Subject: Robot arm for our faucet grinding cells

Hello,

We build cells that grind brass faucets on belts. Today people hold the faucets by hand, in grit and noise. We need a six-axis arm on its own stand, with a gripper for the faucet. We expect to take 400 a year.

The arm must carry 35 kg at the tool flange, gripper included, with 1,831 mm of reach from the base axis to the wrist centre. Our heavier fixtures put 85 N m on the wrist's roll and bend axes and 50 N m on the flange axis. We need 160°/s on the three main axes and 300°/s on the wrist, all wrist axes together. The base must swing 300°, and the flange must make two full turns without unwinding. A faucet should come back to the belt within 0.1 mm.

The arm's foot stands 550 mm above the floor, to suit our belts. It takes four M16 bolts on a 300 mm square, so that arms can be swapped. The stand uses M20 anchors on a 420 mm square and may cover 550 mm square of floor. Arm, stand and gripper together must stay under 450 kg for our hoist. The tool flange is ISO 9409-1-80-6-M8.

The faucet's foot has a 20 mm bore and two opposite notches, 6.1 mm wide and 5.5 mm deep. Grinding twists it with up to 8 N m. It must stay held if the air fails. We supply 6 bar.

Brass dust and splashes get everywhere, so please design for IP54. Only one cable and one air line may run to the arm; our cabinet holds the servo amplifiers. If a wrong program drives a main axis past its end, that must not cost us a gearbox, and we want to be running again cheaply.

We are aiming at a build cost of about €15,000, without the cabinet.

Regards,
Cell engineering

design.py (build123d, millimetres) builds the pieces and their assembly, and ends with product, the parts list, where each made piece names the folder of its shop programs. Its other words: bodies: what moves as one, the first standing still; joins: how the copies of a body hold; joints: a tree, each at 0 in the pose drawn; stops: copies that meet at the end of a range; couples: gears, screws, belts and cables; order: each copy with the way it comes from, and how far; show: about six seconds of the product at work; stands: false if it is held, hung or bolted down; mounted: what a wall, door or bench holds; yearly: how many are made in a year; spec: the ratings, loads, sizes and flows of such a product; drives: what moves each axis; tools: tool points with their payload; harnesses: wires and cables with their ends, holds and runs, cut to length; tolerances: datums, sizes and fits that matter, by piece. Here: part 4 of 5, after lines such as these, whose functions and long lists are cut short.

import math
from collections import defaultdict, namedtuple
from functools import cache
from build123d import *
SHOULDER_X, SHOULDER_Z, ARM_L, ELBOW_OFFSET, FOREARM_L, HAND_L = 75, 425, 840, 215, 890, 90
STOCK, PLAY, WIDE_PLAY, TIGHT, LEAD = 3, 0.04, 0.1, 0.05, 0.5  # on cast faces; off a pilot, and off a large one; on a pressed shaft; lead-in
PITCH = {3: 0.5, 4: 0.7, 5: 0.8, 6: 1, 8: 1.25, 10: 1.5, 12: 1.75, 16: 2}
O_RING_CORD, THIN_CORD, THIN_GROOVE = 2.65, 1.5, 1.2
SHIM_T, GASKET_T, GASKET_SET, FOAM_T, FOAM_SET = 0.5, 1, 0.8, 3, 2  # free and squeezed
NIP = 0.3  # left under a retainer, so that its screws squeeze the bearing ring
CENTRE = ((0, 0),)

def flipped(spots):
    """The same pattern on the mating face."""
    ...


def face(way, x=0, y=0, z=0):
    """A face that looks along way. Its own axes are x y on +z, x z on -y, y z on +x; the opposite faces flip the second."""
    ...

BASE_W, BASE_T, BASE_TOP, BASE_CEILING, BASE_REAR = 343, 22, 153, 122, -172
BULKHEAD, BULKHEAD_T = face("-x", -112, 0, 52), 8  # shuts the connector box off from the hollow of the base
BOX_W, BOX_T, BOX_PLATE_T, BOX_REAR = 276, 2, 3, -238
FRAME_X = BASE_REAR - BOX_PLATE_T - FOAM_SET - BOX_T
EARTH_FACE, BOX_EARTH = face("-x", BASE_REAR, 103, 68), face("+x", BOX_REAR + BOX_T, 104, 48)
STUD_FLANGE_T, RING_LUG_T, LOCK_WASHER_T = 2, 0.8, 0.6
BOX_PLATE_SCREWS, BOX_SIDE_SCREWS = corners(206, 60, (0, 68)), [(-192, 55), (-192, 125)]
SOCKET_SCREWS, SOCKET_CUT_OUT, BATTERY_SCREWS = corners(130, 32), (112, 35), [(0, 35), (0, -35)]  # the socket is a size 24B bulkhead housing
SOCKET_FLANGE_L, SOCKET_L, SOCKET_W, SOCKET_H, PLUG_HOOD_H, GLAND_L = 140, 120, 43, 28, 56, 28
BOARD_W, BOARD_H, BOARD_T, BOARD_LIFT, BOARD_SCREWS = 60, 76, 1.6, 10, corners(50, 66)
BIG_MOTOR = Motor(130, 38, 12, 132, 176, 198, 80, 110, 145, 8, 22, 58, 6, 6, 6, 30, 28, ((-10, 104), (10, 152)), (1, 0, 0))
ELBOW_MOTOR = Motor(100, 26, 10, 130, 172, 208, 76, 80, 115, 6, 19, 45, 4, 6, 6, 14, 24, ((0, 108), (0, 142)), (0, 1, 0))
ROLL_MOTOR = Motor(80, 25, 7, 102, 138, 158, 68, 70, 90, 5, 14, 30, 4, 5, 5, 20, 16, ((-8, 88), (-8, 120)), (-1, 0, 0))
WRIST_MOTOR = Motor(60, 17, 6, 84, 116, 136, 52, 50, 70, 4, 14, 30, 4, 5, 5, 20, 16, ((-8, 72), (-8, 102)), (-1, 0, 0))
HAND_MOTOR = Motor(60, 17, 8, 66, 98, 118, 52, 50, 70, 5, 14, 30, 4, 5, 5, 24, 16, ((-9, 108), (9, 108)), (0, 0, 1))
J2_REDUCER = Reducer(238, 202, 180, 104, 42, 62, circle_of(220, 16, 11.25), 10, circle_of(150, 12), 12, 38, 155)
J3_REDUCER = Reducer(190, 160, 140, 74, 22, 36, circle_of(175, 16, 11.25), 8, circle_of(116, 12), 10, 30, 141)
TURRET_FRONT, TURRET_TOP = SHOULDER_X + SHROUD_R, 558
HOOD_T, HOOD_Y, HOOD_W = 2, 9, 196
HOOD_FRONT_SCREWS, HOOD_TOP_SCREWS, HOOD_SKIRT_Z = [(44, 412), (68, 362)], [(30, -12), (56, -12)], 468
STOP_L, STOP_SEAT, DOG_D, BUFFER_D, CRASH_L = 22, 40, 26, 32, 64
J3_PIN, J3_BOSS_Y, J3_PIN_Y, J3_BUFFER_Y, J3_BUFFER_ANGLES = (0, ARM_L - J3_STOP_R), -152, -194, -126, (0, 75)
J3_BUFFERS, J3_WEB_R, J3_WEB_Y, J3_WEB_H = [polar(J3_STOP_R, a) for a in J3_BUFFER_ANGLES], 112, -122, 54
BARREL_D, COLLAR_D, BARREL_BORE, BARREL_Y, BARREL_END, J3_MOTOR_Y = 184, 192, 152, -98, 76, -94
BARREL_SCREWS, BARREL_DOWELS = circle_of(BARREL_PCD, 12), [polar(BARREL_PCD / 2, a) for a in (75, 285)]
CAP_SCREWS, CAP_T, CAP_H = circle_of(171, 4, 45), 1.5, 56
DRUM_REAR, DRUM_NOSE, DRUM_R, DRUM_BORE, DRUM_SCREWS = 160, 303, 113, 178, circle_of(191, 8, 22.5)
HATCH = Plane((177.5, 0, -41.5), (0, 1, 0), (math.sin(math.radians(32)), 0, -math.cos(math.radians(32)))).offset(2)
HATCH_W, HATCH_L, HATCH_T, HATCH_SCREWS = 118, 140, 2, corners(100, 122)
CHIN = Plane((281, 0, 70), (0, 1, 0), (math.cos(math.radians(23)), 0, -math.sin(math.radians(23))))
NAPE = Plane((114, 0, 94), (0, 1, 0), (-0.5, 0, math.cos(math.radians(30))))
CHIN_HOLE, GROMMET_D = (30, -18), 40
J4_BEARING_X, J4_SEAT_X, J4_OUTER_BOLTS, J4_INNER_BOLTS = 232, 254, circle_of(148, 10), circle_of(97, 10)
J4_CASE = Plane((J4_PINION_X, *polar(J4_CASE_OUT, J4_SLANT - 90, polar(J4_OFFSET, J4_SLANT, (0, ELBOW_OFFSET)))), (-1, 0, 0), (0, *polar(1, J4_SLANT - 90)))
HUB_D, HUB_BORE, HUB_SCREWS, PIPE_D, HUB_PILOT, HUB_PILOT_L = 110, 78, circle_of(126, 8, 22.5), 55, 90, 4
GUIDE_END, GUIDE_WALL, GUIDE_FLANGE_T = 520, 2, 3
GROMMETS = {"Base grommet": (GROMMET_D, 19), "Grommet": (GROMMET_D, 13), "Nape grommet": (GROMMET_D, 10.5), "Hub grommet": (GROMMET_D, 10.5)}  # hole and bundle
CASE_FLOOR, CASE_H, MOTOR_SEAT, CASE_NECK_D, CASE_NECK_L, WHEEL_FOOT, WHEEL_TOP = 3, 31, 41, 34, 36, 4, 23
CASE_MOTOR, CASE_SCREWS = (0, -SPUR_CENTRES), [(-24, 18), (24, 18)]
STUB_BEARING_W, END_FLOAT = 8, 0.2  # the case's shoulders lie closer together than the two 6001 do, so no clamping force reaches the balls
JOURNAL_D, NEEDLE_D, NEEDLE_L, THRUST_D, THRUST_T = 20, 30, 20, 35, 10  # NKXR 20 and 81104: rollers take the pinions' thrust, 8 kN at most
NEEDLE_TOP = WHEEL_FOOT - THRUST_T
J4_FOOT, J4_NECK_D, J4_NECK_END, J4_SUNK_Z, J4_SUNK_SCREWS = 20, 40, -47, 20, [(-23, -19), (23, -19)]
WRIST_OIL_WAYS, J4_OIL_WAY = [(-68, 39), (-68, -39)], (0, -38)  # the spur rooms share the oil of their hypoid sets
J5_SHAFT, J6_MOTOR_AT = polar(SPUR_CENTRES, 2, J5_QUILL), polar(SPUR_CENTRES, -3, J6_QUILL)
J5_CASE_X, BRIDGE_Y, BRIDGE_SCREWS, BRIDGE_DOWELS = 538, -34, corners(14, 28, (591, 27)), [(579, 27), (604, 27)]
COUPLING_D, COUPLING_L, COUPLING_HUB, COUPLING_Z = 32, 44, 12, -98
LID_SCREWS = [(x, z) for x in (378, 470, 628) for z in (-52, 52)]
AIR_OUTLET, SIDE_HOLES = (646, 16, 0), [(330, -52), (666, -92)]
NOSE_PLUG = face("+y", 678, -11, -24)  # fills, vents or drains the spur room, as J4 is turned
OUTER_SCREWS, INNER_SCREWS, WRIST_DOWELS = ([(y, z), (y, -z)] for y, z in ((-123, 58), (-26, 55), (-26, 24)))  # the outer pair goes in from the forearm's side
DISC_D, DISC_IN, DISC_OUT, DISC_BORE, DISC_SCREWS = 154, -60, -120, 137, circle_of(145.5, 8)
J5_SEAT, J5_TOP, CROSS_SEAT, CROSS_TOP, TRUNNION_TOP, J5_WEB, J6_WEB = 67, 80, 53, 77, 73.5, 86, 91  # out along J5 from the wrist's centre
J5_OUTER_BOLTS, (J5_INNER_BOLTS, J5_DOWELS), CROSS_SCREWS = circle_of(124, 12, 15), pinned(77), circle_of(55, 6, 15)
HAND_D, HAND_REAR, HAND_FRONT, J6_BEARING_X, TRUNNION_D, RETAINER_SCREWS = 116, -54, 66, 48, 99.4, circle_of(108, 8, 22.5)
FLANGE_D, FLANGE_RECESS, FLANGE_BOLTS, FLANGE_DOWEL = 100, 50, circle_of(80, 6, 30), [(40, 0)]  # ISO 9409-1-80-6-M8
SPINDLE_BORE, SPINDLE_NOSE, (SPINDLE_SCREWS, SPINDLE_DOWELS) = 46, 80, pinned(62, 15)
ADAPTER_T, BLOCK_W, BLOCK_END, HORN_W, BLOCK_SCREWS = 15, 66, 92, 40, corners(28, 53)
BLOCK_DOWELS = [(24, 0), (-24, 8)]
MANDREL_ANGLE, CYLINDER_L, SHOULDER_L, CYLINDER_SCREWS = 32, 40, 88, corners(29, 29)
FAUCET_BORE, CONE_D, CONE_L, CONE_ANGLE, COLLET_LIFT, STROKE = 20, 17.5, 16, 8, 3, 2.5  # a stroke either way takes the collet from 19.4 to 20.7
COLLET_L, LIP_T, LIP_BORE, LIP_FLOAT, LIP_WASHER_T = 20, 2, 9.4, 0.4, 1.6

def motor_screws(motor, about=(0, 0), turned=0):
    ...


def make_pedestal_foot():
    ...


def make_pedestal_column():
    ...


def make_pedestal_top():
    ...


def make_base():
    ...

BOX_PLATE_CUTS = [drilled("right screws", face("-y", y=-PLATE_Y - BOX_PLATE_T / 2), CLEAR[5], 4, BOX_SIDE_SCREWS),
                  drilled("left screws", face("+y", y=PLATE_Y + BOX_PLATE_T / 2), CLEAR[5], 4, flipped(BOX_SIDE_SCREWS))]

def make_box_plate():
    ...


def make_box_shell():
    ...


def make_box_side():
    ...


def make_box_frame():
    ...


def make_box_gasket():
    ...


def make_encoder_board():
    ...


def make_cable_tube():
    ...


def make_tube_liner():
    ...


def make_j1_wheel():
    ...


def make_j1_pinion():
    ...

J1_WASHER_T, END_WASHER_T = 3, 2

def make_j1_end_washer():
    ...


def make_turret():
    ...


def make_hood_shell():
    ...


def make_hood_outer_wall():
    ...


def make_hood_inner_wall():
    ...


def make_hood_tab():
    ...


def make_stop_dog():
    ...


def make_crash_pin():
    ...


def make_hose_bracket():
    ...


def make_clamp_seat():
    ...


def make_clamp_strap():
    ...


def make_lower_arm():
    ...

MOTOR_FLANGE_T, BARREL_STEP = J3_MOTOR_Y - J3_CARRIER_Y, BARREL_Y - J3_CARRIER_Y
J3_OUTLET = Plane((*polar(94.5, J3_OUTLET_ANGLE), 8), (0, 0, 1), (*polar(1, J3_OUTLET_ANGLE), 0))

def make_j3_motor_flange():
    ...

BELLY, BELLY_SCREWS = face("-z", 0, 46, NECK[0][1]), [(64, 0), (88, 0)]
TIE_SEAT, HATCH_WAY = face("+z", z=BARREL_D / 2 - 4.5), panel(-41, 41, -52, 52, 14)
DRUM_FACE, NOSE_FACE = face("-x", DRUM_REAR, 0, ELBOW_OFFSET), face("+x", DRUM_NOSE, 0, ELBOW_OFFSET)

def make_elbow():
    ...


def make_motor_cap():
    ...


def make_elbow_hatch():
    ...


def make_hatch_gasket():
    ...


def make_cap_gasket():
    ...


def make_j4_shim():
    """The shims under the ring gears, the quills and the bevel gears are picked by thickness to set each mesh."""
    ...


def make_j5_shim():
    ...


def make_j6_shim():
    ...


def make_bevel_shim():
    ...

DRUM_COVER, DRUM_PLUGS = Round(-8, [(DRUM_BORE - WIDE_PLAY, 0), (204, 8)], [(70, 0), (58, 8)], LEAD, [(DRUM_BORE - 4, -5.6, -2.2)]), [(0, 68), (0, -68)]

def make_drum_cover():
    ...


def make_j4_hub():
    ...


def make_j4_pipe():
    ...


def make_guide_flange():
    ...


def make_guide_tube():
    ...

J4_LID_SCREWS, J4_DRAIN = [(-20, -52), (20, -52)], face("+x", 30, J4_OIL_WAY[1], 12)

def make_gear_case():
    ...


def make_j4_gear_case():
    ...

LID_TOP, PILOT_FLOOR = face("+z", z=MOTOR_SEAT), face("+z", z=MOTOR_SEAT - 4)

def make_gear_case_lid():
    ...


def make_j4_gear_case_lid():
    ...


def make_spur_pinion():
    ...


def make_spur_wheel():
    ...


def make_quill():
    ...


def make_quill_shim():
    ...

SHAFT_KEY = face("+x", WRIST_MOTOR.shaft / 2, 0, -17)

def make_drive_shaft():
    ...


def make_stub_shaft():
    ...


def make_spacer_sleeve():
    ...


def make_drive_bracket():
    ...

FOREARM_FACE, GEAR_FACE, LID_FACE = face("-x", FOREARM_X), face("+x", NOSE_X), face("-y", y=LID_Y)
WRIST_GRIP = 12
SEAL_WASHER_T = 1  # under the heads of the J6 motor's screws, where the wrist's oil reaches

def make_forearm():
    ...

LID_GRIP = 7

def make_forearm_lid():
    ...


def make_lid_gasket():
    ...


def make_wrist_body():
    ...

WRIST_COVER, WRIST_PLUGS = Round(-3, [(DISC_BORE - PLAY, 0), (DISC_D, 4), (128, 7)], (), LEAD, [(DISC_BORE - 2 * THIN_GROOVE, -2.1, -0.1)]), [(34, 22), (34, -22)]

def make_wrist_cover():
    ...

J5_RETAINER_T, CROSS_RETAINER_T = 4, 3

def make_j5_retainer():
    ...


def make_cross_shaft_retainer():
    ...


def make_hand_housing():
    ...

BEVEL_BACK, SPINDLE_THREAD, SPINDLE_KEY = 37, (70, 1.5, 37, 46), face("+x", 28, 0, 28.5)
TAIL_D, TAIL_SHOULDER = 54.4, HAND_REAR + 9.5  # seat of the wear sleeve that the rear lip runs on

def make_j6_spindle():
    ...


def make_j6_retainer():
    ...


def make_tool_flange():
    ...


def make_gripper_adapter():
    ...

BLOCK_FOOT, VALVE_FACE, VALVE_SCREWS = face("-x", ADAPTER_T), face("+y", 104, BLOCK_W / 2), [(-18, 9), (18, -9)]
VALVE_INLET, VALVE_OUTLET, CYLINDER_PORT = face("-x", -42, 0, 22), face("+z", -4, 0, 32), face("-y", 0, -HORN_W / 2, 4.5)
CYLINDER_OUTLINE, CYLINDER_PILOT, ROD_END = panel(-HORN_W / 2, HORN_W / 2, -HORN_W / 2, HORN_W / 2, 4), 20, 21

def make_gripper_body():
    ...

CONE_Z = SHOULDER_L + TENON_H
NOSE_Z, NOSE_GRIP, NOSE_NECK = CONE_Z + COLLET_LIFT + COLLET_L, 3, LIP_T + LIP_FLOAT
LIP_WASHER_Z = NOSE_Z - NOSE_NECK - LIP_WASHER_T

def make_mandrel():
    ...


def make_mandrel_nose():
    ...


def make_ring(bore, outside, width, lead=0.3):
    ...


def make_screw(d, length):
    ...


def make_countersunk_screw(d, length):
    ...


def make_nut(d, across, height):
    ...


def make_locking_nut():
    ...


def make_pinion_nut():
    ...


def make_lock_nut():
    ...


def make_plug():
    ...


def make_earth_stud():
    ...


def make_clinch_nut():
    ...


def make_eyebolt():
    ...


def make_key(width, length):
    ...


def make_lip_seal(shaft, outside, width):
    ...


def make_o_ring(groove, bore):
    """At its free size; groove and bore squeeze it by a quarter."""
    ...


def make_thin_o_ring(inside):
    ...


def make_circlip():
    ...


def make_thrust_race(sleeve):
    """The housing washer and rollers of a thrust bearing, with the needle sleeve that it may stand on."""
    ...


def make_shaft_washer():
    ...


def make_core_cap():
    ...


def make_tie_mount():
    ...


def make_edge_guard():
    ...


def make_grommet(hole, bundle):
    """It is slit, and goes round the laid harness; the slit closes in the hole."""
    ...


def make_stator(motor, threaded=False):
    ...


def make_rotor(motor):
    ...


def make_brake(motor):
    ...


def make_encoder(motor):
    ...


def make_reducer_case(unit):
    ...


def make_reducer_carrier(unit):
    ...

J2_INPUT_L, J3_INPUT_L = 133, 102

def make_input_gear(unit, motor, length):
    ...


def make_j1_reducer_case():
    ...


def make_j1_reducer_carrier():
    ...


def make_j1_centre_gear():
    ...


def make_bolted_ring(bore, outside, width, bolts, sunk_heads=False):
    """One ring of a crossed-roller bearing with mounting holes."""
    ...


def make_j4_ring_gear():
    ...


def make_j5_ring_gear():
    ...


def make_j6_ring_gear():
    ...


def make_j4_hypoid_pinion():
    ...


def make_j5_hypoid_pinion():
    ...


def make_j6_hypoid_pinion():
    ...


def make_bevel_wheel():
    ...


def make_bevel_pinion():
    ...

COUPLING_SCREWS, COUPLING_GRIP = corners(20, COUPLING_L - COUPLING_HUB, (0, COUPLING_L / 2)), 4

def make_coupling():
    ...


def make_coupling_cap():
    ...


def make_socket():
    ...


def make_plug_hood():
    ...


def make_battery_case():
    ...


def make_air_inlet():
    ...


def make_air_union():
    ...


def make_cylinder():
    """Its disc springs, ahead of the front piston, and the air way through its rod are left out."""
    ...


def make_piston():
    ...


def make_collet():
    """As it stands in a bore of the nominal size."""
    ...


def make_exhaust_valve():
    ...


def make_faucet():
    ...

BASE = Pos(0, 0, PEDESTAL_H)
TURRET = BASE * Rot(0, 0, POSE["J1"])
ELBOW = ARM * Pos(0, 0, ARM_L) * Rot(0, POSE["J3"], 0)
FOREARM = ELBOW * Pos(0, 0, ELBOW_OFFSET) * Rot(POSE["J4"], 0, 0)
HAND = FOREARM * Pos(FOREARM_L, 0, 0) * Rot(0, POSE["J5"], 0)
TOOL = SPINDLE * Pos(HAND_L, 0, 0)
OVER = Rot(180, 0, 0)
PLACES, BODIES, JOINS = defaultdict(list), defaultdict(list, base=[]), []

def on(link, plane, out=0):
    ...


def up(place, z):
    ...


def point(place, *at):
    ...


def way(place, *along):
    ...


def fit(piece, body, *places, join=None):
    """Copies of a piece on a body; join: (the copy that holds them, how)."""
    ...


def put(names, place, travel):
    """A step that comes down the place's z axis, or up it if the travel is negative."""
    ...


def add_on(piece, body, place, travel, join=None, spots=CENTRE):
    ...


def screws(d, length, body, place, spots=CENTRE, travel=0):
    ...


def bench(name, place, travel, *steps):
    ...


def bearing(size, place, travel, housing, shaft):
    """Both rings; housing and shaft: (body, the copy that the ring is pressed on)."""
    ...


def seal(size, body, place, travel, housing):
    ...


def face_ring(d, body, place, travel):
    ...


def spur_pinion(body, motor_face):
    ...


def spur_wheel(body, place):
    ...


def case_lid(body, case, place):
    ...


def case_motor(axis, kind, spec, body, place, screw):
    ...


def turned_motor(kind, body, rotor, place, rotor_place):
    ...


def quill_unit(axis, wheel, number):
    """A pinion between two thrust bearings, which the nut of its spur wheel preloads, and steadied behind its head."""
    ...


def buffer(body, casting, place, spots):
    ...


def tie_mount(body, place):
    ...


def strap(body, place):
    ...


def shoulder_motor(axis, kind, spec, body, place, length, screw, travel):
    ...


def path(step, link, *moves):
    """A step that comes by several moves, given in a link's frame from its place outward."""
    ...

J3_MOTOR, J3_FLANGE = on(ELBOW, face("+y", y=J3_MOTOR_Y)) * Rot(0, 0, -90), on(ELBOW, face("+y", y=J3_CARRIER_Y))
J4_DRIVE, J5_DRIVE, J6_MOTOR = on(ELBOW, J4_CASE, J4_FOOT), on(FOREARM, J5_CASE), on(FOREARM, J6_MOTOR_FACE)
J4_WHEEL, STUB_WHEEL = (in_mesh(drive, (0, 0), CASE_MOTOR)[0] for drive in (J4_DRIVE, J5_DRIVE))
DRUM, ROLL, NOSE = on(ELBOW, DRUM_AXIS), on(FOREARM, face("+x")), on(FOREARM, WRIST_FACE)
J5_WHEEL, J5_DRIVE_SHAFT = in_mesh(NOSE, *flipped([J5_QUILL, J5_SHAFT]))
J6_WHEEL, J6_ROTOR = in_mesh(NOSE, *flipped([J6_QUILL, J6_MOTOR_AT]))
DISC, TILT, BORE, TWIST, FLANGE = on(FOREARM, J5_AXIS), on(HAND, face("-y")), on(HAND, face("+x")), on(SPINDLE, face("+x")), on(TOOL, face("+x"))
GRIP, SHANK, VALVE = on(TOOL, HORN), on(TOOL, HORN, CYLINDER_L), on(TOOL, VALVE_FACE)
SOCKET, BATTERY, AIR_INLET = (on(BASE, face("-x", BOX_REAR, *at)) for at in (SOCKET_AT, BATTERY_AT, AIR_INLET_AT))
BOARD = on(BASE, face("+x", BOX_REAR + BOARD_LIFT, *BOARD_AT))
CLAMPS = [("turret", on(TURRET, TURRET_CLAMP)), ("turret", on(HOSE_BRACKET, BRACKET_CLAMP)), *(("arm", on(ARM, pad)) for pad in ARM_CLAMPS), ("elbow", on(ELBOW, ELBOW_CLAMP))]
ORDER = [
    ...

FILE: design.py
    *bench("elbow", J3_FLANGE, 120,
           add_on("Elbow", "elbow", ELBOW, 1),
           add_on("Dowel 10x30", "elbow", up(J3_FLANGE, BARREL_STEP - 14), -30, ("Elbow-1", "press"), BARREL_DOWELS),
           add_on("J3 motor flange", "elbow", J3_FLANGE, -50), screws(8, 40, "elbow", up(J3_FLANGE, 8) * OVER, BARREL_SCREWS), add_on("Plug", "elbow", on(J3_FLANGE, J3_OUTLET), 20),
           seal("30x47x7", "elbow", up(J3_FLANGE, 8.5) * OVER, 30, "J3 motor flange-1"), face_ring(80, "elbow", J3_FLANGE * OVER, 20),
           *buffer("elbow", "Elbow-1", on(ELBOW, face("-y", y=J3_BUFFER_Y)), J3_BUFFERS),
           *tie_mount("elbow", on(ELBOW, TIE_SEAT)), screws(5, 8, "elbow", on(ELBOW, BELLY), BELLY_SCREWS)),  # these two blank off equipment threads
    screws(10, 40, "elbow", up(J3_FLANGE, MOTOR_FLANGE_T - 12), J3_REDUCER.carrier_bolts, 230),
    *shoulder_motor("J3", "Elbow", ELBOW_MOTOR, "elbow", J3_MOTOR, J3_INPUT_L, 70, 290),
    put(fit("J4 bearing outer", "elbow", up(DRUM, J4_BEARING_X)) + fit("J4 bearing inner", "forearm", up(ROLL, J4_BEARING_X)), DRUM, -110),
    screws(5, 25, "elbow", up(DRUM, J4_BEARING_X + 5.4) * OVER, J4_OUTER_BOLTS, 110),
    seal("110x130x12", "elbow", up(DRUM, DRUM_NOSE) * OVER, -30, "Elbow-1")]

COUPLING, BRIDGE = up(J5_DRIVE, COUPLING_Z), on(FOREARM, face("-y", y=BRIDGE_Y))
J5_DRIVE_STEPS = [
    *bench("J5 drive", BRIDGE, 120, add_on("Gear case", "forearm", J5_DRIVE, 1),
           bearing("6001", up(J5_DRIVE, -CASE_NECK_L), -20, ("forearm", "Gear case-1"), ("J5 shaft", "Stub shaft-1")),
           add_on("Stub shaft", "J5 shaft", STUB_WHEEL, -80), add_on("Spacer sleeve", "J5 shaft", J5_DRIVE, 70),
           bearing("6001", up(J5_DRIVE, CASE_FLOOR - STUB_BEARING_W), 50, ("forearm", "Gear case-1"), ("J5 shaft", "Stub shaft-1")),
           add_on("Shim ring", "J5 shaft", up(J5_DRIVE, CASE_FLOOR), 40), *spur_wheel("J5 shaft", STUB_WHEEL),
           *case_lid("forearm", "Gear case", J5_DRIVE), *case_motor("J5", "Wrist", WRIST_MOTOR, "forearm", J5_DRIVE, 25),
           put(fit("Drive bracket", "forearm", FOREARM), J5_DRIVE, -80), screws(5, 50, "forearm", up(J5_DRIVE, MOTOR_SEAT), CASE_SCREWS)),
    screws(5, 20, "forearm", up(BRIDGE, 8), BRIDGE_SCREWS, 100),
    {**put(fit("Coupling", "J5 shaft", COUPLING), on(COUPLING, face("+x")), 80), "turn": {"at": point(COUPLING), "axis": way(COUPLING), "angle": 180}},
    *(put(fit("Coupling cap", "J5 shaft", up(COUPLING, z), join=(shaft, "clamp")), on(COUPLING, face("+x")), 80) for z, shaft in ((0, "Drive shaft-1"), (COUPLING_L - COUPLING_HUB, "Stub shaft-1"))),
    screws(4, 12, "J5 shaft", on(COUPLING, face("+x", COUPLING_GRIP)), COUPLING_SCREWS, 80)]

J6_SCREW_SEAT = on(FOREARM, GEAR_FACE, -CASE_H - 2)
FOREARM_STEPS = [
    add_on("Forearm", "forearm", FOREARM, 1),
    add_on("Air union", "forearm", on(FOREARM, face("+x", *AIR_OUTLET)), 90), add_on("Plug", "forearm", on(FOREARM, NOSE_PLUG), 20),
    add_on("Dowel 4x12", "forearm", up(BRIDGE, -6), 100, ("Forearm-1", "press"), BRIDGE_DOWELS),
    bench("J6 motor", J6_MOTOR, 1, turned_motor("Hand", "forearm", "J6 rotor", J6_MOTOR, J6_ROTOR), face_ring(HAND_MOTOR.pilot, "forearm", J6_MOTOR, -40))[0],
    path({"put": ["@J6 motor"]}, FOREARM, (-8, 0, 0), (0, 2, 0), (-41, 0, 0), (0, -112, 0)),
    add_on("Seal washer", "forearm", J6_SCREW_SEAT, 60, spots=motor_screws(HAND_MOTOR, J6_MOTOR_AT)),
    screws(5, 16, "forearm", up(J6_SCREW_SEAT, SEAL_WASHER_T), motor_screws(HAND_MOTOR, J6_MOTOR_AT), 60),
    *spur_pinion("J6 rotor", J6_ROTOR),
    *bench("guide tube", ROLL, -220, add_on("Guide flange", "forearm", ROLL, 1), add_on("Guide tube", "forearm", ROLL, 30, ("Guide flange-1", "glue"))),  # retaining compound
    add_on("J4 hub", "forearm", ROLL, -20), screws(6, 16, "forearm", up(ROLL, DRUM_NOSE + 7.5) * OVER, HUB_SCREWS, 90),
    seal("17x28x7", "forearm", up(J5_DRIVE_SHAFT, 17) * OVER, 70, "Forearm-1"),
    *bench("drive shaft", J5_DRIVE_SHAFT, -120, add_on("Drive shaft", "J5 shaft", J5_DRIVE_SHAFT, 1),
           bearing("3002", up(J5_DRIVE_SHAFT, -4), -40, ("forearm", "Forearm-1"), ("J5 shaft", "Drive shaft-1")), add_on("Shaft key", "J5 shaft", on(J5_DRIVE_SHAFT, SHAFT_KEY, -3), 15)),
    add_on("Circlip", "forearm", up(J5_DRIVE_SHAFT, -4) * OVER, 50, ("Forearm-1", "snap")), *spur_pinion("J5 shaft", J5_DRIVE_SHAFT)]

RETAINER = up(BORE, HAND_FRONT + NIP)
HAND_STEPS = [
    add_on("Hand housing", "hand", HAND, 1), add_on("Wear sleeve", "hand", up(TILT, J5_SEAT - 8.5), 30, ("Hand housing-1", "press")),
    add_on("Dowel 6x16", "hand", up(TILT, TRUNNION_TOP - 8), 20, ("Hand housing-1", "press"), J5_DOWELS),
    seal("55x70x8", "hand", up(BORE, HAND_REAR), -20, "Hand housing-1"),
    *(bearing("7005", up(TILT, z), 40, ("hand", "Hand housing-1"), ("cross shaft", "Bevel pinion-1")) for z in (CROSS_SEAT, CROSS_TOP - 12)),
    add_on("Cross shaft retainer", "hand", up(TILT, CROSS_TOP), 20), screws(4, 12, "hand", up(TILT, CROSS_TOP + CROSS_RETAINER_T), CROSS_SCREWS),
    bench("cross shaft", TILT, 1, add_on("Bevel pinion", "cross shaft", TILT, 1), add_on("J6 shim", "cross shaft", up(TILT, CROSS_SEAT - SHIM_T), 50))[0],
    path({"put": ["@cross shaft"]}, HAND, (0, 58, 0), (110, 0, 0)),
    *bench("spindle", BORE, 130, add_on("J6 spindle", "tool", TWIST, 1), bearing("RB7013", up(BORE, J6_BEARING_X), -120, ("hand", "Hand housing-1"), ("tool", "J6 spindle-1")),
           add_on("Lock nut", "tool", up(TWIST, J6_BEARING_X - 10), -110), add_on("Bevel shim", "tool", up(TWIST, BEVEL_BACK - SHIM_T), -100),
           add_on("Key", "tool", on(TWIST, SPINDLE_KEY, -2.5), 20), add_on("Bevel wheel", "tool", TWIST, -100, ("J6 spindle-1", "press")),
           add_on("Tail sleeve", "tool", up(TWIST, TAIL_SHOULDER - 8), -20, ("J6 spindle-1", "press")),
           add_on("Dowel 6x16", "tool", up(TWIST, SPINDLE_NOSE - 8), 20, ("J6 spindle-1", "press"), SPINDLE_DOWELS)),
    *bench("retainer", BORE, 30, add_on("J6 retainer", "hand", RETAINER, 1), seal("75x90x8", "hand", up(RETAINER, 7) * OVER, 20, "J6 retainer-1"),
           add_on("Thin O ring 97", "hand", up(RETAINER, -2.5), -10)),
    screws(4, 16, "hand", up(RETAINER, 5), RETAINER_SCREWS),
    add_on("Tool flange", "tool", TWIST, 20), screws(5, 14, "tool", up(TWIST, HAND_L - 5.5), SPINDLE_SCREWS)]

WRIST_STEPS = [
    add_on("Wrist body", "forearm", FOREARM, 1),
    seal("100x110x6", "forearm", up(DISC, J5_SEAT - 6), 70, "Wrist body-1"),
    put(fit("J5 bearing outer", "forearm", up(DISC, J5_SEAT)) + fit("J5 bearing inner", "hand", up(TILT, J5_SEAT)), DISC, 70),
    add_on("J5 retainer", "forearm", up(DISC, J5_TOP), 60), add_on("Countersunk screw", "forearm", up(DISC, J5_TOP + J5_RETAINER_T), 70, spots=J5_OUTER_BOLTS),
    *bench("hand", DISC, -80, *HAND_STEPS),
    add_on("J5 shim", "hand", up(TILT, J5_TOP), 60), add_on("J5 ring gear", "hand", TILT, 60), screws(6, 20, "hand", up(TILT, J5_WEB - 6.5), J5_INNER_BOLTS, 70),
    add_on("J6 shim", "cross shaft", up(TILT, CROSS_TOP), 60), add_on("J6 ring gear", "cross shaft", TILT, 60),
    add_on("J1 end washer", "cross shaft", up(TILT, J6_WEB), 40), screws(6, 16, "cross shaft", up(TILT, J6_WEB + J1_WASHER_T), travel=50),
    *quill_unit("J5", J5_WHEEL, 1), *quill_unit("J6", J6_WHEEL, 2),
    *spur_wheel("J5 pinion", J5_WHEEL), *spur_wheel("J6 pinion", J6_WHEEL),
    *bench("wrist cover", DISC, 30, add_on("Wrist cover", "forearm", up(DISC, -DISC_OUT), 1), add_on("Thin O ring 134", "forearm", up(DISC, -DISC_OUT - 1.1), -10)),
    screws(4, 12, "forearm", up(DISC, 4 - DISC_OUT), DISC_SCREWS),
    add_on("Plug", "forearm", up(DISC, 5 - DISC_OUT), 20, spots=WRIST_PLUGS)]

DRUM_LID, BARREL_LID = on(ELBOW, DRUM_FACE), on(ELBOW, face("+y", y=BARREL_END))
ORDER += [
    *bench("forearm", ROLL, 100, *FOREARM_STEPS),
    add_on("J4 pipe", "forearm", ROLL, -130, ("J4 hub-1", "press")), add_on("J4 shim", "forearm", up(ROLL, J4_BEARING_X - SHIM_T), -90),
    add_on("J4 ring gear", "forearm", ROLL, -95), screws(5, 40, "forearm", up(ROLL, J4_BEARING_X - 8) * OVER, J4_INNER_BOLTS, 110),
    *bench("drum cover", DRUM_LID, 40, add_on("Drum cover", "elbow", DRUM_LID, 1), seal("55x70x8", "elbow", DRUM_LID * OVER, 20, "Drum cover-1"),
           add_on(f"O ring {DRUM_BORE}", "elbow", up(DRUM_LID, -3.9), -20), add_on("Plug", "elbow", up(DRUM_LID, 8), 20, spots=DRUM_PLUGS)),
    screws(5, 12, "elbow", up(DRUM_LID, 3), DRUM_SCREWS),
    face_ring(8, "elbow", on(ELBOW, J4_CASE) * Pos(*J4_OIL_WAY), 20),
    *bench("J4 drive", J4_DRIVE, 110, add_on("J4 gear case", "elbow", J4_DRIVE, 1), add_on("Plug", "elbow", on(J4_DRIVE, J4_DRAIN), 20),
           *(bearing("NKXR20", place, 70, ("elbow", "J4 gear case-1"), ("J4 pinion", None)) for place in (up(J4_DRIVE, NEEDLE_TOP), up(J4_DRIVE, J4_NECK_END) * OVER)),
           add_on("J4 hypoid pinion", "J4 pinion", J4_WHEEL, -100), *spur_wheel("J4 pinion", J4_WHEEL), face_ring(J4_NECK_D, "elbow", up(J4_DRIVE, -J4_FOOT), -90)),
    screws(5, 50, "elbow", up(J4_DRIVE, J4_SUNK_Z), J4_SUNK_SCREWS, 70),
    *case_lid("elbow", "J4 gear case", J4_DRIVE), add_on("Countersunk screw", "elbow", on(J4_DRIVE, PILOT_FLOOR), 30, spots=J4_LID_SCREWS), screws(5, 70, "elbow", up(J4_DRIVE, MOTOR_SEAT), CASE_SCREWS),
    *case_motor("J4", "Roll", ROLL_MOTOR, "elbow", J4_DRIVE, 16),
    add_on("Dowel 6x16", "forearm", on(FOREARM, GEAR_FACE, -9), 20, ("Forearm-1", "press"), WRIST_DOWELS),
    *bench("wrist", ROLL, 60, *WRIST_STEPS),
    screws(6, 25, "forearm", on(FOREARM, GEAR_FACE, WRIST_GRIP), INNER_SCREWS), screws(6, 25, "forearm", up(NOSE, WRIST_GRIP), OUTER_SCREWS),
    put(fit("Box plate", "base", BASE), SOCKET, 40),
    screws(6, 12, "base", on(BASE, face("-x", BASE_REAR - BOX_PLATE_T)), flipped(BOX_PLATE_SCREWS)),
    add_on("Earth screw", "base", on(BASE, EARTH_FACE, BOX_PLATE_T + RING_LUG_T), 20),  # over the ring lug, on a patch left bare of paint
    *(put(fit("Clamp seat", body, on(place, face("-y"))), place, 20) for body, place in CLAMPS),
    *(step for body, place in CLAMPS for step in strap(body, place)),
    add_on("Base grommet", "base", on(BASE, BULKHEAD), 80, ("Base-1", "press")),
    add_on("Grommet", "elbow", on(ELBOW, CHIN), 20, ("Elbow-1", "press"), [CHIN_HOLE]), add_on("Nape grommet", "elbow", on(ELBOW, NAPE), 20, ("Elbow-1", "press")),
    path(add_on("Hub grommet", "forearm", up(ROLL, GUIDE_END), 1, ("Guide tube-1", "press")), FOREARM, (12, 0, 0), (0, 0, 20), (0, -150, 0)),
    *J5_DRIVE_STEPS,
    add_on("Box gasket", "base", on(BASE, face("+x", BASE_REAR - BOX_PLATE_T - FOAM_T)), -40),
    *bench("connector box", SOCKET, 90,
           add_on("Box shell", "base", BASE, 1),
           add_on("Clinch nut", "base", up(SOCKET, -BOX_T) * OVER, 15, ("Box shell-1", "press"), SOCKET_SCREWS),  # pressed while the shell's ends are open, and plugged while the box is painted
           *(add_on("Box side", "base", on(BASE, face("-y", y=y)), travel, ("Box shell-1", "weld")) for y, travel in ((-BOX_W / 2, 20), (BOX_W / 2 + BOX_T, -20))),  # TIG corner welds
           *(add_on("Weld nut", "base", on(BASE, cut.face, -BOX_PLATE_T - BOX_T) * OVER, 15, (f"Box side-{k}", "weld"), flipped(cut.spots)) for k, cut in enumerate(BOX_PLATE_CUTS, 1)),  # projection welds
           add_on("Earth stud", "base", on(BASE, BOX_EARTH), 20, ("Box shell-1", "weld")),  # capped while the box is painted, so that its flange stays bare
           add_on("Box frame", "base", on(BASE, face("+x", FRAME_X)), 20, ("Box shell-1", "weld")),
           add_on("Standoff", "base", up(BOARD, -BOARD_LIFT), -20, ("Box shell-1", "press"), BOARD_SCREWS),
           add_on("Encoder board", "base", BOARD, 70), screws(3, 6, "base", up(BOARD, BOARD_T), BOARD_SCREWS, 70),
           add_on("Socket", "base", SOCKET, 20), screws(4, 12, "base", up(SOCKET, 4), SOCKET_SCREWS, 40),
           add_on("Battery case", "base", BATTERY, 70), screws(4, 12, "base", up(BATTERY, 4), BATTERY_SCREWS),
           add_on("Locking nut", "base", up(BATTERY, -BOX_T) * OVER, 70, spots=BATTERY_SCREWS),
           add_on("Lock washer", "base", on(BASE, BOX_EARTH, STUD_FLANGE_T + RING_LUG_T), 70), add_on("Earth nut", "base", on(BASE, BOX_EARTH, STUD_FLANGE_T + RING_LUG_T + LOCK_WASHER_T), 70),
           add_on("Air inlet", "base", AIR_INLET, 30), path(add_on("Inlet nut", "base", up(AIR_INLET, -BOX_T) * OVER, 1), BASE, (36, 0, 0), (0, 20, -30), (60, 0, 0))),
    *(screws(5, 10, "base", on(BASE, cut.face), cut.spots) for cut in BOX_PLATE_CUTS),
    add_on("Plug hood", "base", up(SOCKET, SOCKET_H), 30),
    add_on("Lid gasket", "forearm", on(FOREARM, LID_FACE), 40), put(fit("Forearm lid", "forearm", FOREARM * Pos(0, -GASKET_SET)), on(FOREARM, LID_FACE), 40),
    screws(5, 16, "forearm", on(FOREARM, LID_FACE, GASKET_SET + LID_GRIP), LID_SCREWS, 40),
    add_on("Hatch gasket", "elbow", on(ELBOW, HATCH), 20), add_on("Elbow hatch", "elbow", on(ELBOW, HATCH, FOAM_SET), 20),
    screws(5, 12, "elbow", on(ELBOW, HATCH, FOAM_SET + HATCH_T), HATCH_SCREWS),
    add_on("Cap gasket", "elbow", BARREL_LID, 70), add_on("Motor cap", "elbow", up(BARREL_LID, FOAM_SET + CAP_H) * OVER, -70),
    screws(5, 12, "elbow", up(BARREL_LID, FOAM_SET + CAP_T), CAP_SCREWS),
    *bench("hood", TURRET, 280,
           add_on("Hood shell", "turret", TURRET, 1),
           add_on("Hood outer wall", "turret", on(TURRET, face("-y", y=HOOD_Y + HOOD_W + HOOD_T)), -20, ("Hood shell-1", "weld")),  # TIG corner welds
           add_on("Hood inner wall", "turret", on(TURRET, face("-y", y=HOOD_Y)), 20, ("Hood shell-1", "weld")),
           add_on("Hood tab", "turret", up(TURRET, TURRET_TOP), 40, ("Hood inner wall-1", "weld")),
           add_on("Edge guard", "turret", TURRET * Pos(-50, HOOD_Y - HOOD_T, HOOD_SKIRT_Z), -12, ("Hood inner wall-1", "glue"))),  # where the harness passes
    screws(6, 10, "turret", up(TURRET, TURRET_TOP + HOOD_T), HOOD_TOP_SCREWS), screws(6, 12, "turret", on(TURRET, face("+x", TURRET_FRONT + 1 + HOOD_T)), HOOD_FRONT_SCREWS),
    add_on("Dowel 8x16", "tool", up(FLANGE, -8), 20, ("Tool flange-1", "press"), FLANGE_DOWEL),
    add_on("Gripper adapter", "tool", FLANGE, 20), screws(8, 16, "tool", up(FLANGE, ADAPTER_T - 8.5), FLANGE_BOLTS),

    add_on("Dowel 6x16", "tool", up(FLANGE, ADAPTER_T - 8), 20, ("Gripper adapter-1", "press"), BLOCK_DOWELS),
    put(fit("Gripper body", "tool", TOOL), FLANGE, 20), screws(6, 90, "tool", up(FLANGE, BLOCK_END), BLOCK_SCREWS),
    put(fit("Cylinder", "tool", GRIP) + fit("Piston", "draw rod", GRIP), GRIP, 20),
    add_on("Mandrel", "tool", SHANK, 30), screws(4, 55, "tool", up(SHANK, 6), CYLINDER_SCREWS),
    add_on("Draw tube", "draw rod", up(SHANK, ROD_END), 110), add_on("Washer M6", "draw rod", up(SHANK, LIP_WASHER_Z), 20), add_on("Collet", "draw rod", up(SHANK, CONE_Z + COLLET_LIFT), 30),
    add_on("Mandrel nose", "draw rod", up(SHANK, NOSE_Z), 20), screws(6, 110, "draw rod", up(SHANK, NOSE_Z + NOSE_GRIP)),
    add_on("Exhaust valve", "tool", VALVE, 20), screws(4, 40, "tool", up(VALVE, VALVE_OUTLET.origin.Z), VALVE_SCREWS),
    add_on("Faucet", "draw rod", up(SHANK, SHOULDER_L), 40, ("Collet-1", "clamp"))]


def copies(piece, shape):
    return [place * shape for place in PLACES[piece]]


if __name__ == "__main__":
    assembly = Compound(children=[
        *copies("Pedestal foot", make_pedestal_foot()),  # Pedestal foot
        *copies("Pedestal column", make_pedestal_column()),  # Pedestal column
        *copies("Pedestal top", make_pedestal_top()),  # Pedestal top
        *copies("Turret", make_turret()),  # Turret
        *copies("Stop dog", make_stop_dog()),  # Stop dog
        *copies("Crash pin", make_crash_pin()),  # Crash pin
        *copies("Hose bracket", make_hose_bracket()),  # Hose bracket
        *copies("J1 wheel", make_j1_wheel()),  # J1 wheel
        *copies("Base", make_base()),  # Base
        *copies("Cable tube", make_cable_tube()),  # Cable tube
        *copies("Tube liner", make_tube_liner()),  # Tube liner
        *copies("J1 pinion", make_j1_pinion()),  # J1 pinion
        *copies("J1 end washer", make_j1_end_washer()),  # J1 end washer
        *copies("Lower arm", make_lower_arm()),  # Lower arm
        *copies("Elbow", make_elbow()),  # Elbow
        *copies("J3 motor flange", make_j3_motor_flange()),  # J3 motor flange
        *copies("Gear case", make_gear_case()),  # Gear case
        *copies("Stub shaft", make_stub_shaft()),  # Stub shaft
        *copies("Spacer sleeve", make_spacer_sleeve()),  # Spacer sleeve
        *copies("Spur wheel", make_spur_wheel()),  # Spur wheel
        *copies("Gear case lid", make_gear_case_lid()),  # Gear case lid
        *copies("Spur pinion", make_spur_pinion()),  # Spur pinion
        *copies("Drive bracket", make_drive_bracket()),  # Drive bracket
        *copies("Forearm", make_forearm()),  # Forearm
        *copies("J4 hub", make_j4_hub()),  # J4 hub
        *copies("Guide flange", make_guide_flange()),  # Guide flange
        *copies("Guide tube", make_guide_tube()),  # Guide tube
        *copies("Drive shaft", make_drive_shaft()),  # Drive shaft
        *copies("Hand housing", make_hand_housing()),  # Hand housing
        *copies("Cross shaft retainer", make_cross_shaft_retainer()),  # Cross shaft retainer
        *copies("J6 shim", make_j6_shim()),  # J6 shim
        *copies("J6 spindle", make_j6_spindle()),  # J6 spindle
        *copies("Bevel shim", make_bevel_shim()),  # Bevel shim
        *copies("J6 retainer", make_j6_retainer()),  # J6 retainer
        *copies("Tool flange", make_tool_flange()),  # Tool flange
        *copies("Wrist body", make_wrist_body()),  # Wrist body
        *copies("J5 retainer", make_j5_retainer()),  # J5 retainer
        *copies("J5 shim", make_j5_shim()),  # J5 shim
        *copies("Quill shim", make_quill_shim()),  # Quill shim
        *copies("Quill", make_quill()),  # Quill
        *copies("Wrist cover", make_wrist_cover()),  # Wrist cover
        *copies("J4 pipe", make_j4_pipe()),  # J4 pipe
        *copies("J4 shim", make_j4_shim()),  # J4 shim
        *copies("Drum cover", make_drum_cover()),  # Drum cover
        *copies("J4 gear case", make_j4_gear_case()),  # J4 gear case
        *copies("J4 gear case lid", make_j4_gear_case_lid()),  # J4 gear case lid
        *copies("Box plate", make_box_plate()),  # Box plate
        *copies("Clamp seat", make_clamp_seat()),  # Clamp seat
        *copies("Clamp strap", make_clamp_strap()),  # Clamp strap
        *copies("Box gasket", make_box_gasket()),  # Box gasket
        *copies("Box shell", make_box_shell()),  # Box shell
        *copies("Box side", make_box_side()),  # Box side
        *copies("Box frame", make_box_frame()),  # Box frame
        *copies("Encoder board", make_encoder_board()),  # Encoder board
        *copies("Lid gasket", make_lid_gasket()),  # Lid gasket
        *copies("Forearm lid", make_forearm_lid()),  # Forearm lid
        *copies("Hatch gasket", make_hatch_gasket()),  # Hatch gasket
        *copies("Elbow hatch", make_elbow_hatch()),  # Elbow hatch
        *copies("Cap gasket", make_cap_gasket()),  # Cap gasket
        *copies("Motor cap", make_motor_cap()),  # Motor cap
        *copies("Hood shell", make_hood_shell()),  # Hood shell
        *copies("Hood outer wall", make_hood_outer_wall()),  # Hood outer wall
        *copies("Hood inner wall", make_hood_inner_wall()),  # Hood inner wall
        *copies("Hood tab", make_hood_tab()),  # Hood tab
        *copies("Gripper adapter", make_gripper_adapter()),  # Gripper adapter
        *copies("Gripper body", make_gripper_body()),  # Gripper body
        *copies("Mandrel", make_mandrel()),  # Mandrel
        *copies("Mandrel nose", make_mandrel_nose()),  # Mandrel nose
        *copies("Dowel 10x30", make_ring(0, 10, 30, 0.5)),  # Dowel 10x30
        *copies("Lip seal 60x75x8", make_lip_seal(60, 75, 8)),  # Lip seal 60x75x8
        *copies("Tie mount", make_tie_mount()),  # Tie mount
        *copies("J1 reducer case", make_j1_reducer_case()),  # J1 reducer case
        *copies("J1 reducer carrier", make_j1_reducer_carrier()),  # J1 reducer carrier
        *copies("O ring 210", make_o_ring(206, 210)),  # O ring 210
        *copies("Bearing 6816 outer", make_ring(88.1, 100, 10)),  # Bearing 6816 outer
        *copies("Bearing 6816 inner", make_ring(80, 88, 10)),  # Bearing 6816 inner
        *copies("J1 centre gear", make_j1_centre_gear()),  # J1 centre gear
        *copies("Thin O ring 80", make_thin_o_ring(80)),  # Thin O ring 80
        *copies("Thin O ring 8", make_thin_o_ring(8)),  # Thin O ring 8
        *copies("O ring 66", make_o_ring(62, 66)),  # O ring 66
        *copies("Buffer", make_ring(DOG_D - 0.6, BUFFER_D, STOP_L, LEAD)),  # Buffer
        *copies("Washer M16", make_ring(17, 30, 3, 0)),  # Washer M16
        *copies("Main motor stator", make_stator(BIG_MOTOR)),  # Main motor stator
        *copies("Main motor brake", make_brake(BIG_MOTOR)),  # Main motor brake
        *copies("Main motor encoder", make_encoder(BIG_MOTOR)),  # Main motor encoder
        *copies("Main motor rotor", make_rotor(BIG_MOTOR)),  # Main motor rotor
        *copies("Thin O ring 110", make_thin_o_ring(110)),  # Thin O ring 110
        *copies("Plug", make_plug()),  # Plug
        *copies("Eyebolt", make_eyebolt()),  # Eyebolt
        *copies("Lip seal 38x55x8", make_lip_seal(38, 55, 8)),  # Lip seal 38x55x8
        *copies("Core cap", make_core_cap()),  # Core cap
        *copies("Seal washer", make_ring(5.7, 9, SEAL_WASHER_T, 0)),  # Seal washer
        *copies("J2 reducer case", make_reducer_case(J2_REDUCER)),  # J2 reducer case
        *copies("J2 reducer carrier", make_reducer_carrier(J2_REDUCER)),  # J2 reducer carrier
        *copies("O ring 202", make_o_ring(198, 202)),  # O ring 202
        *copies("J3 reducer case", make_reducer_case(J3_REDUCER)),  # J3 reducer case
        *copies("J3 reducer carrier", make_reducer_carrier(J3_REDUCER)),  # J3 reducer carrier
        *copies("O ring 160", make_o_ring(156, 160)),  # O ring 160
        *copies("J2 input gear", make_input_gear(J2_REDUCER, BIG_MOTOR, J2_INPUT_L)),  # J2 input gear
        *copies("Lip seal 30x47x7", make_lip_seal(30, 47, 7)),  # Lip seal 30x47x7
        *copies("Elbow motor stator", make_stator(ELBOW_MOTOR)),  # Elbow motor stator
        *copies("Elbow motor brake", make_brake(ELBOW_MOTOR)),  # Elbow motor brake
        *copies("Elbow motor encoder", make_encoder(ELBOW_MOTOR)),  # Elbow motor encoder
        *copies("Elbow motor rotor", make_rotor(ELBOW_MOTOR)),  # Elbow motor rotor
        *copies("J3 input gear", make_input_gear(J3_REDUCER, ELBOW_MOTOR, J3_INPUT_L)),  # J3 input gear
        *copies("J4 bearing outer", make_bolted_ring(114.1, 165, 22, J4_OUTER_BOLTS, True)),  # J4 bearing outer
        *copies("J4 bearing inner", make_bolted_ring(80, 114, 22, J4_INNER_BOLTS)),  # J4 bearing inner
        *copies("Lip seal 110x130x12", make_lip_seal(110, 130, 12)),  # Lip seal 110x130x12
        *copies("Bearing 6001 outer", make_ring(19.5, 28, 8)),  # Bearing 6001 outer
        *copies("Bearing 6001 inner", make_ring(12, 19.4, 8)),  # Bearing 6001 inner
        *copies("Shim ring", make_ring(12, 18, 1, 0)),  # Shim ring
        *copies("Key", make_key(4, 14)),  # Key
        *copies("Pinion nut", make_pinion_nut()),  # Pinion nut
        *copies("Dowel 4x12", make_ring(0, 4, 12, 0.5)),  # Dowel 4x12
        *copies("Wrist motor stator", make_stator(WRIST_MOTOR)),  # Wrist motor stator
        *copies("Wrist motor brake", make_brake(WRIST_MOTOR)),  # Wrist motor brake
        *copies("Wrist motor encoder", make_encoder(WRIST_MOTOR)),  # Wrist motor encoder
        *copies("Wrist motor rotor", make_rotor(WRIST_MOTOR)),  # Wrist motor rotor
        *copies("Thin O ring 50", make_thin_o_ring(50)),  # Thin O ring 50
        *copies("End washer", make_ring(5.5, 18, END_WASHER_T, 0)),  # End washer
        *copies("Coupling", make_coupling()),  # Coupling
        *copies("Coupling cap", make_coupling_cap()),  # Coupling cap
        *copies("Air union", make_air_union()),  # Air union
        *copies("Hand motor stator", make_stator(HAND_MOTOR, threaded=True)),  # Hand motor stator
        *copies("Hand motor brake", make_brake(HAND_MOTOR)),  # Hand motor brake
        *copies("Hand motor encoder", make_encoder(HAND_MOTOR)),  # Hand motor encoder
        *copies("Hand motor rotor", make_rotor(HAND_MOTOR)),  # Hand motor rotor
        *copies("Lip seal 17x28x7", make_lip_seal(17, 28, 7)),  # Lip seal 17x28x7
        *copies("Bearing 3002 outer", make_ring(22.1, 32, 13)),  # Bearing 3002 outer
        *copies("Bearing 3002 inner", make_ring(15, 22, 13)),  # Bearing 3002 inner
        *copies("Shaft key", make_key(5, 20)),  # Shaft key
        *copies("Circlip", make_circlip()),  # Circlip
        *copies("Wear sleeve", make_ring(TRUNNION_D, 100, 8, 0)),  # Wear sleeve
        *copies("Tail sleeve", make_ring(TAIL_D, 55, 8, 0)),  # Tail sleeve
        *copies("Dowel 6x16", make_ring(0, 6, 16, 0.5)),  # Dowel 6x16
        *copies("Lip seal 55x70x8", make_lip_seal(55, 70, 8)),  # Lip seal 55x70x8
        *copies("Bearing 7005 outer", make_ring(33.1, 47, 12)),  # Bearing 7005 outer
        *copies("Bearing 7005 inner", make_ring(25, 33, 12)),  # Bearing 7005 inner
        *copies("Bevel pinion", make_bevel_pinion()),  # Bevel pinion
        *copies("Bearing RB7013 outer", make_ring(85.1, 100, 13)),  # Bearing RB7013 outer
        *copies("Bearing RB7013 inner", make_ring(70, 85, 13)),  # Bearing RB7013 inner
        *copies("Lock nut", make_lock_nut()),  # Lock nut
        *copies("Bevel wheel", make_bevel_wheel()),  # Bevel wheel
        *copies("Lip seal 75x90x8", make_lip_seal(75, 90, 8)),  # Lip seal 75x90x8
        *copies("Thin O ring 97", make_thin_o_ring(97)),  # Thin O ring 97
        *copies("Lip seal 100x110x6", make_lip_seal(100, 110, 6)),  # Lip seal 100x110x6
        *copies("J5 bearing outer", make_ring(102.1, 115, 13)),  # J5 bearing outer
        *copies("J5 bearing inner", make_ring(90, 102, 13)),  # J5 bearing inner
        *copies("Countersunk screw", make_countersunk_screw(4, 16)),  # Countersunk screw
        *copies("J5 ring gear", make_j5_ring_gear()),  # J5 ring gear
        *copies("J6 ring gear", make_j6_ring_gear()),  # J6 ring gear
        *copies("Needle bearing", make_ring(25 + PLAY, 32, 16)),  # Needle bearing
        *copies("Bearing NKXR20 outer", make_thrust_race(NEEDLE_L)),  # Bearing NKXR20 outer
        *copies("Bearing NKXR20 inner", make_shaft_washer()),  # Bearing NKXR20 inner
        *copies("Bearing 81104 outer", make_thrust_race(0)),  # Bearing 81104 outer
        *copies("Bearing 81104 inner", make_shaft_washer()),  # Bearing 81104 inner
        *copies("J5 hypoid pinion", make_j5_hypoid_pinion()),  # J5 hypoid pinion
        *copies("J6 hypoid pinion", make_j6_hypoid_pinion()),  # J6 hypoid pinion
        *copies("Thin O ring 134", make_thin_o_ring(134)),  # Thin O ring 134
        *copies("J4 ring gear", make_j4_ring_gear()),  # J4 ring gear
        *copies("O ring 178", make_o_ring(174, 178)),  # O ring 178
        *copies("J4 hypoid pinion", make_j4_hypoid_pinion()),  # J4 hypoid pinion
        *copies("Thin O ring 40", make_thin_o_ring(40)),  # Thin O ring 40
        *copies("Roll motor stator", make_stator(ROLL_MOTOR)),  # Roll motor stator
        *copies("Roll motor brake", make_brake(ROLL_MOTOR)),  # Roll motor brake
        *copies("Roll motor encoder", make_encoder(ROLL_MOTOR)),  # Roll motor encoder
        *copies("Roll motor rotor", make_rotor(ROLL_MOTOR)),  # Roll motor rotor
        *copies("Thin O ring 70", make_thin_o_ring(70)),  # Thin O ring 70
        *copies("Earth screw", make_screw(5, 12)),  # Earth screw
        *copies("Earth stud", make_earth_stud()),  # Earth stud
        *copies("Lock washer", make_ring(5.3, 10, LOCK_WASHER_T, 0)),  # Lock washer
        *copies("Earth nut", make_nut(5, 8, 4.7)),  # Earth nut
        *copies("Base grommet", make_grommet(*GROMMETS["Base grommet"])),  # Base grommet
        *copies("Grommet", make_grommet(*GROMMETS["Grommet"])),  # Grommet
        *copies("Nape grommet", make_grommet(*GROMMETS["Nape grommet"])),  # Nape grommet
        *copies("Hub grommet", make_grommet(*GROMMETS["Hub grommet"])),  # Hub grommet
        *copies("Weld nut", make_nut(5, 10, 4)),  # Weld nut
        *copies("Clinch nut", make_clinch_nut()),  # Clinch nut
        *copies("Standoff", make_ring(3, 4.2, BOARD_LIFT, 0)),  # Standoff
        *copies("Socket", make_socket()),  # Socket
        *copies("Battery case", make_battery_case()),  # Battery case
        *copies("Locking nut", make_locking_nut()),  # Locking nut
        *copies("Air inlet", make_air_inlet()),  # Air inlet
        *copies("Inlet nut", make_ring(12, 17, 4)),  # Inlet nut
        *copies("Plug hood", make_plug_hood()),  # Plug hood
        *copies("Edge guard", make_edge_guard()),  # Edge guard
        *copies("Dowel 8x16", make_ring(0, 8, 16, 0.5)),  # Dowel 8x16
        *copies("Cylinder", make_cylinder()),  # Cylinder
        *copies("Piston", make_piston()),  # Piston
        *copies("Draw tube", make_ring(6.4, 8, LIP_WASHER_Z - ROD_END, 0)),  # Draw tube
        *copies("Washer M6", make_ring(6.4, 12, LIP_WASHER_T, 0)),  # Washer M6
        *copies("Collet", make_collet()),  # Collet
        *copies("Exhaust valve", make_exhaust_valve()),  # Exhaust valve
        *copies("Faucet", make_faucet()),  # Faucet
        *copies("Screw M3x6", make_screw(3, 6)),  # Screw M3x6
        *copies("Screw M4x12", make_screw(4, 12)),  # Screw M4x12
        *copies("Screw M4x16", make_screw(4, 16)),  # Screw M4x16
        *copies("Screw M4x25", make_screw(4, 25)),  # Screw M4x25
        *copies("Screw M4x40", make_screw(4, 40)),  # Screw M4x40
        *copies("Screw M4x55", make_screw(4, 55)),  # Screw M4x55
        *copies("Screw M5x8", make_screw(5, 8)),  # Screw M5x8
        *copies("Screw M5x10", make_screw(5, 10)),  # Screw M5x10
        *copies("Screw M5x12", make_screw(5, 12)),  # Screw M5x12
        *copies("Screw M5x14", make_screw(5, 14)),  # Screw M5x14
        *copies("Screw M5x16", make_screw(5, 16)),  # Screw M5x16
        *copies("Screw M5x20", make_screw(5, 20)),  # Screw M5x20
        *copies("Screw M5x25", make_screw(5, 25)),  # Screw M5x25
        *copies("Screw M5x40", make_screw(5, 40)),  # Screw M5x40
        *copies("Screw M5x50", make_screw(5, 50)),  # Screw M5x50
        *copies("Screw M5x70", make_screw(5, 70)),  # Screw M5x70
        *copies("Screw M6x10", make_screw(6, 10)),  # Screw M6x10
        *copies("Screw M6x12", make_screw(6, 12)),  # Screw M6x12
        *copies("Screw M6x16", make_screw(6, 16)),  # Screw M6x16
        *copies("Screw M6x20", make_screw(6, 20)),  # Screw M6x20
        *copies("Screw M6x25", make_screw(6, 25)),  # Screw M6x25
        *copies("Screw M6x35", make_screw(6, 35)),  # Screw M6x35
        *copies("Screw M6x70", make_screw(6, 70)),  # Screw M6x70
        *copies("Screw M6x90", make_screw(6, 90)),  # Screw M6x90
        *copies("Screw M6x110", make_screw(6, 110)),  # Screw M6x110
        *copies("Screw M8x16", make_screw(8, 16)),  # Screw M8x16
        *copies("Screw M8x25", make_screw(8, 25)),  # Screw M8x25
        *copies("Screw M8x40", make_screw(8, 40)),  # Screw M8x40
        *copies("Screw M10x35", make_screw(10, 35)),  # Screw M10x35
        *copies("Screw M10x40", make_screw(10, 40)),  # Screw M10x40
        *copies("Screw M10x45", make_screw(10, 45)),  # Screw M10x45
        *copies("Screw M12x40", make_screw(12, 40)),  # Screw M12x40
        *copies("Screw M12x45", make_screw(12, 45)),  # Screw M12x45
        *copies("Screw M16x45", make_screw(16, 45)),  # Screw M16x45
    ])

# ================================================================ pieces, joints and wiring
YELLOW, BLACK, BLUE = "#f3cf1e paint", "#2c2d30 paint", "#5f7599 paint"
S235, DC01, A356, AL, GEAR_STEEL, SHAFT_STEEL = "mild steel S235", "steel DC01", "aluminium A356", "aluminium 6061-T6", "case-hardening steel 16MnCr5", "alloy steel 42CrMo4"
MADE = {
    (S235, BLUE): ["Pedestal foot", "Pedestal column", "Pedestal top"],
    ("cast iron", BLACK): ["Base"], ("ductile iron", YELLOW): ["Turret", "Lower arm"],
    (A356, YELLOW): ["Elbow", "Forearm", "Forearm lid"], (A356, BLACK): ["Wrist body", "Hand housing"],  # treated to T6 and impregnated before machining
    (DC01, BLACK): ["Box plate", "Box shell", "Box side", "Box frame", "Elbow hatch"], (DC01, YELLOW): ["Hood shell", "Hood outer wall", "Hood inner wall", "Hood tab"],
    (DC01, "zinc steel"): ["Clamp strap"], (DC01, "blackened steel"): ["J1 end washer", "Cross shaft retainer"], (S235, "blackened steel"): ["J5 retainer"], (S235, BLACK): ["Hose bracket"],
    ("steel C45", "blackened steel"): ["Cable tube", "J4 pipe", "Quill", "Spacer sleeve"], ("aluminium 7075-T6", YELLOW): ["J3 motor flange"],
    ("structural steel S355", "blackened steel"): ["Crash pin"], ("acetal (POM)", "black plastic"): ["Tube liner"],
    (GEAR_STEEL, "steel"): ["J1 wheel", "J1 pinion", "Spur pinion", "Spur wheel"],
    (SHAFT_STEEL, "blackened steel"): ["J4 hub", "J6 spindle", "Tool flange", "Stop dog"], (SHAFT_STEEL, "steel"): ["Drive shaft", "Stub shaft"],
    (AL, BLACK): ["Drum cover", "Gear case", "J4 gear case", "Gear case lid", "J4 gear case lid", "Wrist cover", "J6 retainer", "Clamp seat", "Gripper adapter"],
    (AL, "aluminium"): ["Drive bracket", "Gripper body", "Guide flange", "Guide tube"], ("aluminium 1050-H14", "#dcd0b4 paint"): ["Motor cap"],
    ("stainless steel 304", "stainless steel"): ["J4 shim", "J5 shim", "J6 shim", "Bevel shim", "Quill shim"],
    ("rubber NBR", "black rubber"): ["Lid gasket"], ("foam", "black rubber"): ["Hatch gasket", "Cap gasket", "Box gasket"],  # closed-cell EPDM
    ("stainless steel 420", "stainless steel"): ["Mandrel", "Mandrel nose"], ("FR4", "green plastic"): ["Encoder board"]}
PIECES = {name: {"folder": name.lower().replace(" ", "_"), "material": material, "finish": finish} for (material, finish), names in MADE.items() for name in names}


def thread(d, z0, z1, spots=CENTRE, pitch=0, male=False):
    return [{"male": male, "d": d, "pitch": pitch or PITCH[d], "from": [*s, z0], "to": [*s, z1]} for s in spots]


def bought(piece, name, grams, finish="steel", material="steel", **more):
    PIECES[piece] = {"bought": name, "grams": grams, "finish": finish, "material": material, **more}


# Screws are class 12.9. They, the plugs and the air fittings go in with locking sealant, which also closes the threads that open into oil;
# the gear case lids, the guide flange and the wrist's face on the forearm get liquid gasket. Neither film is drawn
for name in PLACES:
    size = name.split()[-1]
    if name.startswith("Screw "):
        PIECES[name] = {"bought": f"ISO4762 {size}", "finish": "blackened steel"}
    elif name.startswith("Lip seal "):
        bought(name, f"radial shaft seal DIN 3760 AS {size} FKM", int(size.split("x")[1]) // 3, "#5a3a2a rubber", "rubber FKM")
    elif name.startswith("O ring "):
        bought(name, f"O-ring {int(size) - 5} x {O_RING_CORD} NBR", int(size) // 50, "black rubber", "rubber NBR")
    elif name.startswith("Thin O ring "):
        bought(name, f"O-ring {size} x {THIN_CORD} NBR", round(0.007 * int(size), 2), "black rubber", "rubber NBR")
for name, standard in {"Countersunk screw": "ISO10642 M4x16", "Earth screw": "ISO4762 M5x12", "Locking nut": "ISO10511 M4", "Washer M6": "ISO7089 M6", "Washer M16": "ISO7089 M16",
                       "Earth nut": "ISO4032 M5", "Standoff": "STANDOFF M3x10", "Clinch nut": "CLINCH M4",
                       "Dowel 4x12": "ISO2338 4x12", "Dowel 6x16": "ISO2338 6x16", "Dowel 8x16": "ISO2338 8x16", "Dowel 10x30": "ISO2338 10x30"}.items():
    PIECES[name] = {"bought": standard}
for name, title, grams in (("Bearing 6816", "deep-groove ball bearing 6816, 80x100x10", 150), ("Bearing 3002", "double-row angular-contact ball bearing 3002, 15x32x13", 45),
                           ("Bearing 6001", "sealed deep-groove ball bearing 6001-2RS, 12x28x8", 22), ("Bearing 7005", "angular-contact ball bearing 7005, 25x47x12, matched for preload", 78),
                           ("Bearing NKXR20", "needle and thrust roller bearing NKXR 20, 20x30x30, axial C 25 kN", 95), ("Bearing 81104", "thrust roller bearing 81104, 20x35x10, C 25 kN", 37),
                           ("Bearing RB7013", "crossed-roller bearing RB7013, 70x100x13", 350), ("J4 bearing", "crossed-roller bearing RU124, 80x165x22", 2600),
                           ("J5 bearing", "crossed-roller bearing SX011818, 90x115x13", 400)):
    inner = 14 if "thrust" in title else round(0.4 * grams)  # of a thrust bearing only the shaft washer turns
    bought(name + " outer", title, grams - inner)
    bought(name + " inner", title, inner)
for kind, spec, rating, grams in (("Main", BIG_MOTOR, "3 kW, 13 N m, peak 39 N m, 5000 rpm", 12200), ("Elbow", ELBOW_MOTOR, "2 kW, 6.4 N m, peak 19 N m, 5000 rpm", 6500),
                                  ("Roll", ROLL_MOTOR, "1 kW, 3.18 N m, peak 9.5 N m, 6000 rpm, 14 mm shaft", 3400),
                                  ("Wrist", WRIST_MOTOR, "600 W, 1.91 N m, peak 6.7 N m, 6000 rpm", 2000), ("Hand", HAND_MOTOR, "400 W, 1.27 N m, peak 4.4 N m, 6000 rpm", 1600)):
    title = f"AC servo motor {spec.side} mm, 200 V, {rating}, with shaft seal, 24 V spring brake and absolute encoder"
    bought(f"{kind} motor stator", title, round(0.6 * grams), "#25262a paint")
    bought(f"{kind} motor rotor", title, round(0.22 * grams), threads=thread(spec.end_screw, -spec.reach, 18 - spec.reach))
    bought(f"{kind} motor brake", title, round(0.15 * grams), "#25262a paint")
    bought(f"{kind} motor encoder", title, round(0.03 * grams), "#c0281e plastic", "PBT-GF30")
PIECES["Hand motor stator"]["threads"] = thread(HAND_MOTOR.screw, 0, HAND_MOTOR.flange, motor_screws(HAND_MOTOR))
# The controller limits J2's acceleration with load and reach, so that the tilt on J1's bearing stays under its 2450 N m.
J1_UNIT = "hollow cycloidal reducer RV-100C, 980 N m, with main bearings and centre gear"
bought("J1 reducer case", J1_UNIT, 8200, BLACK)
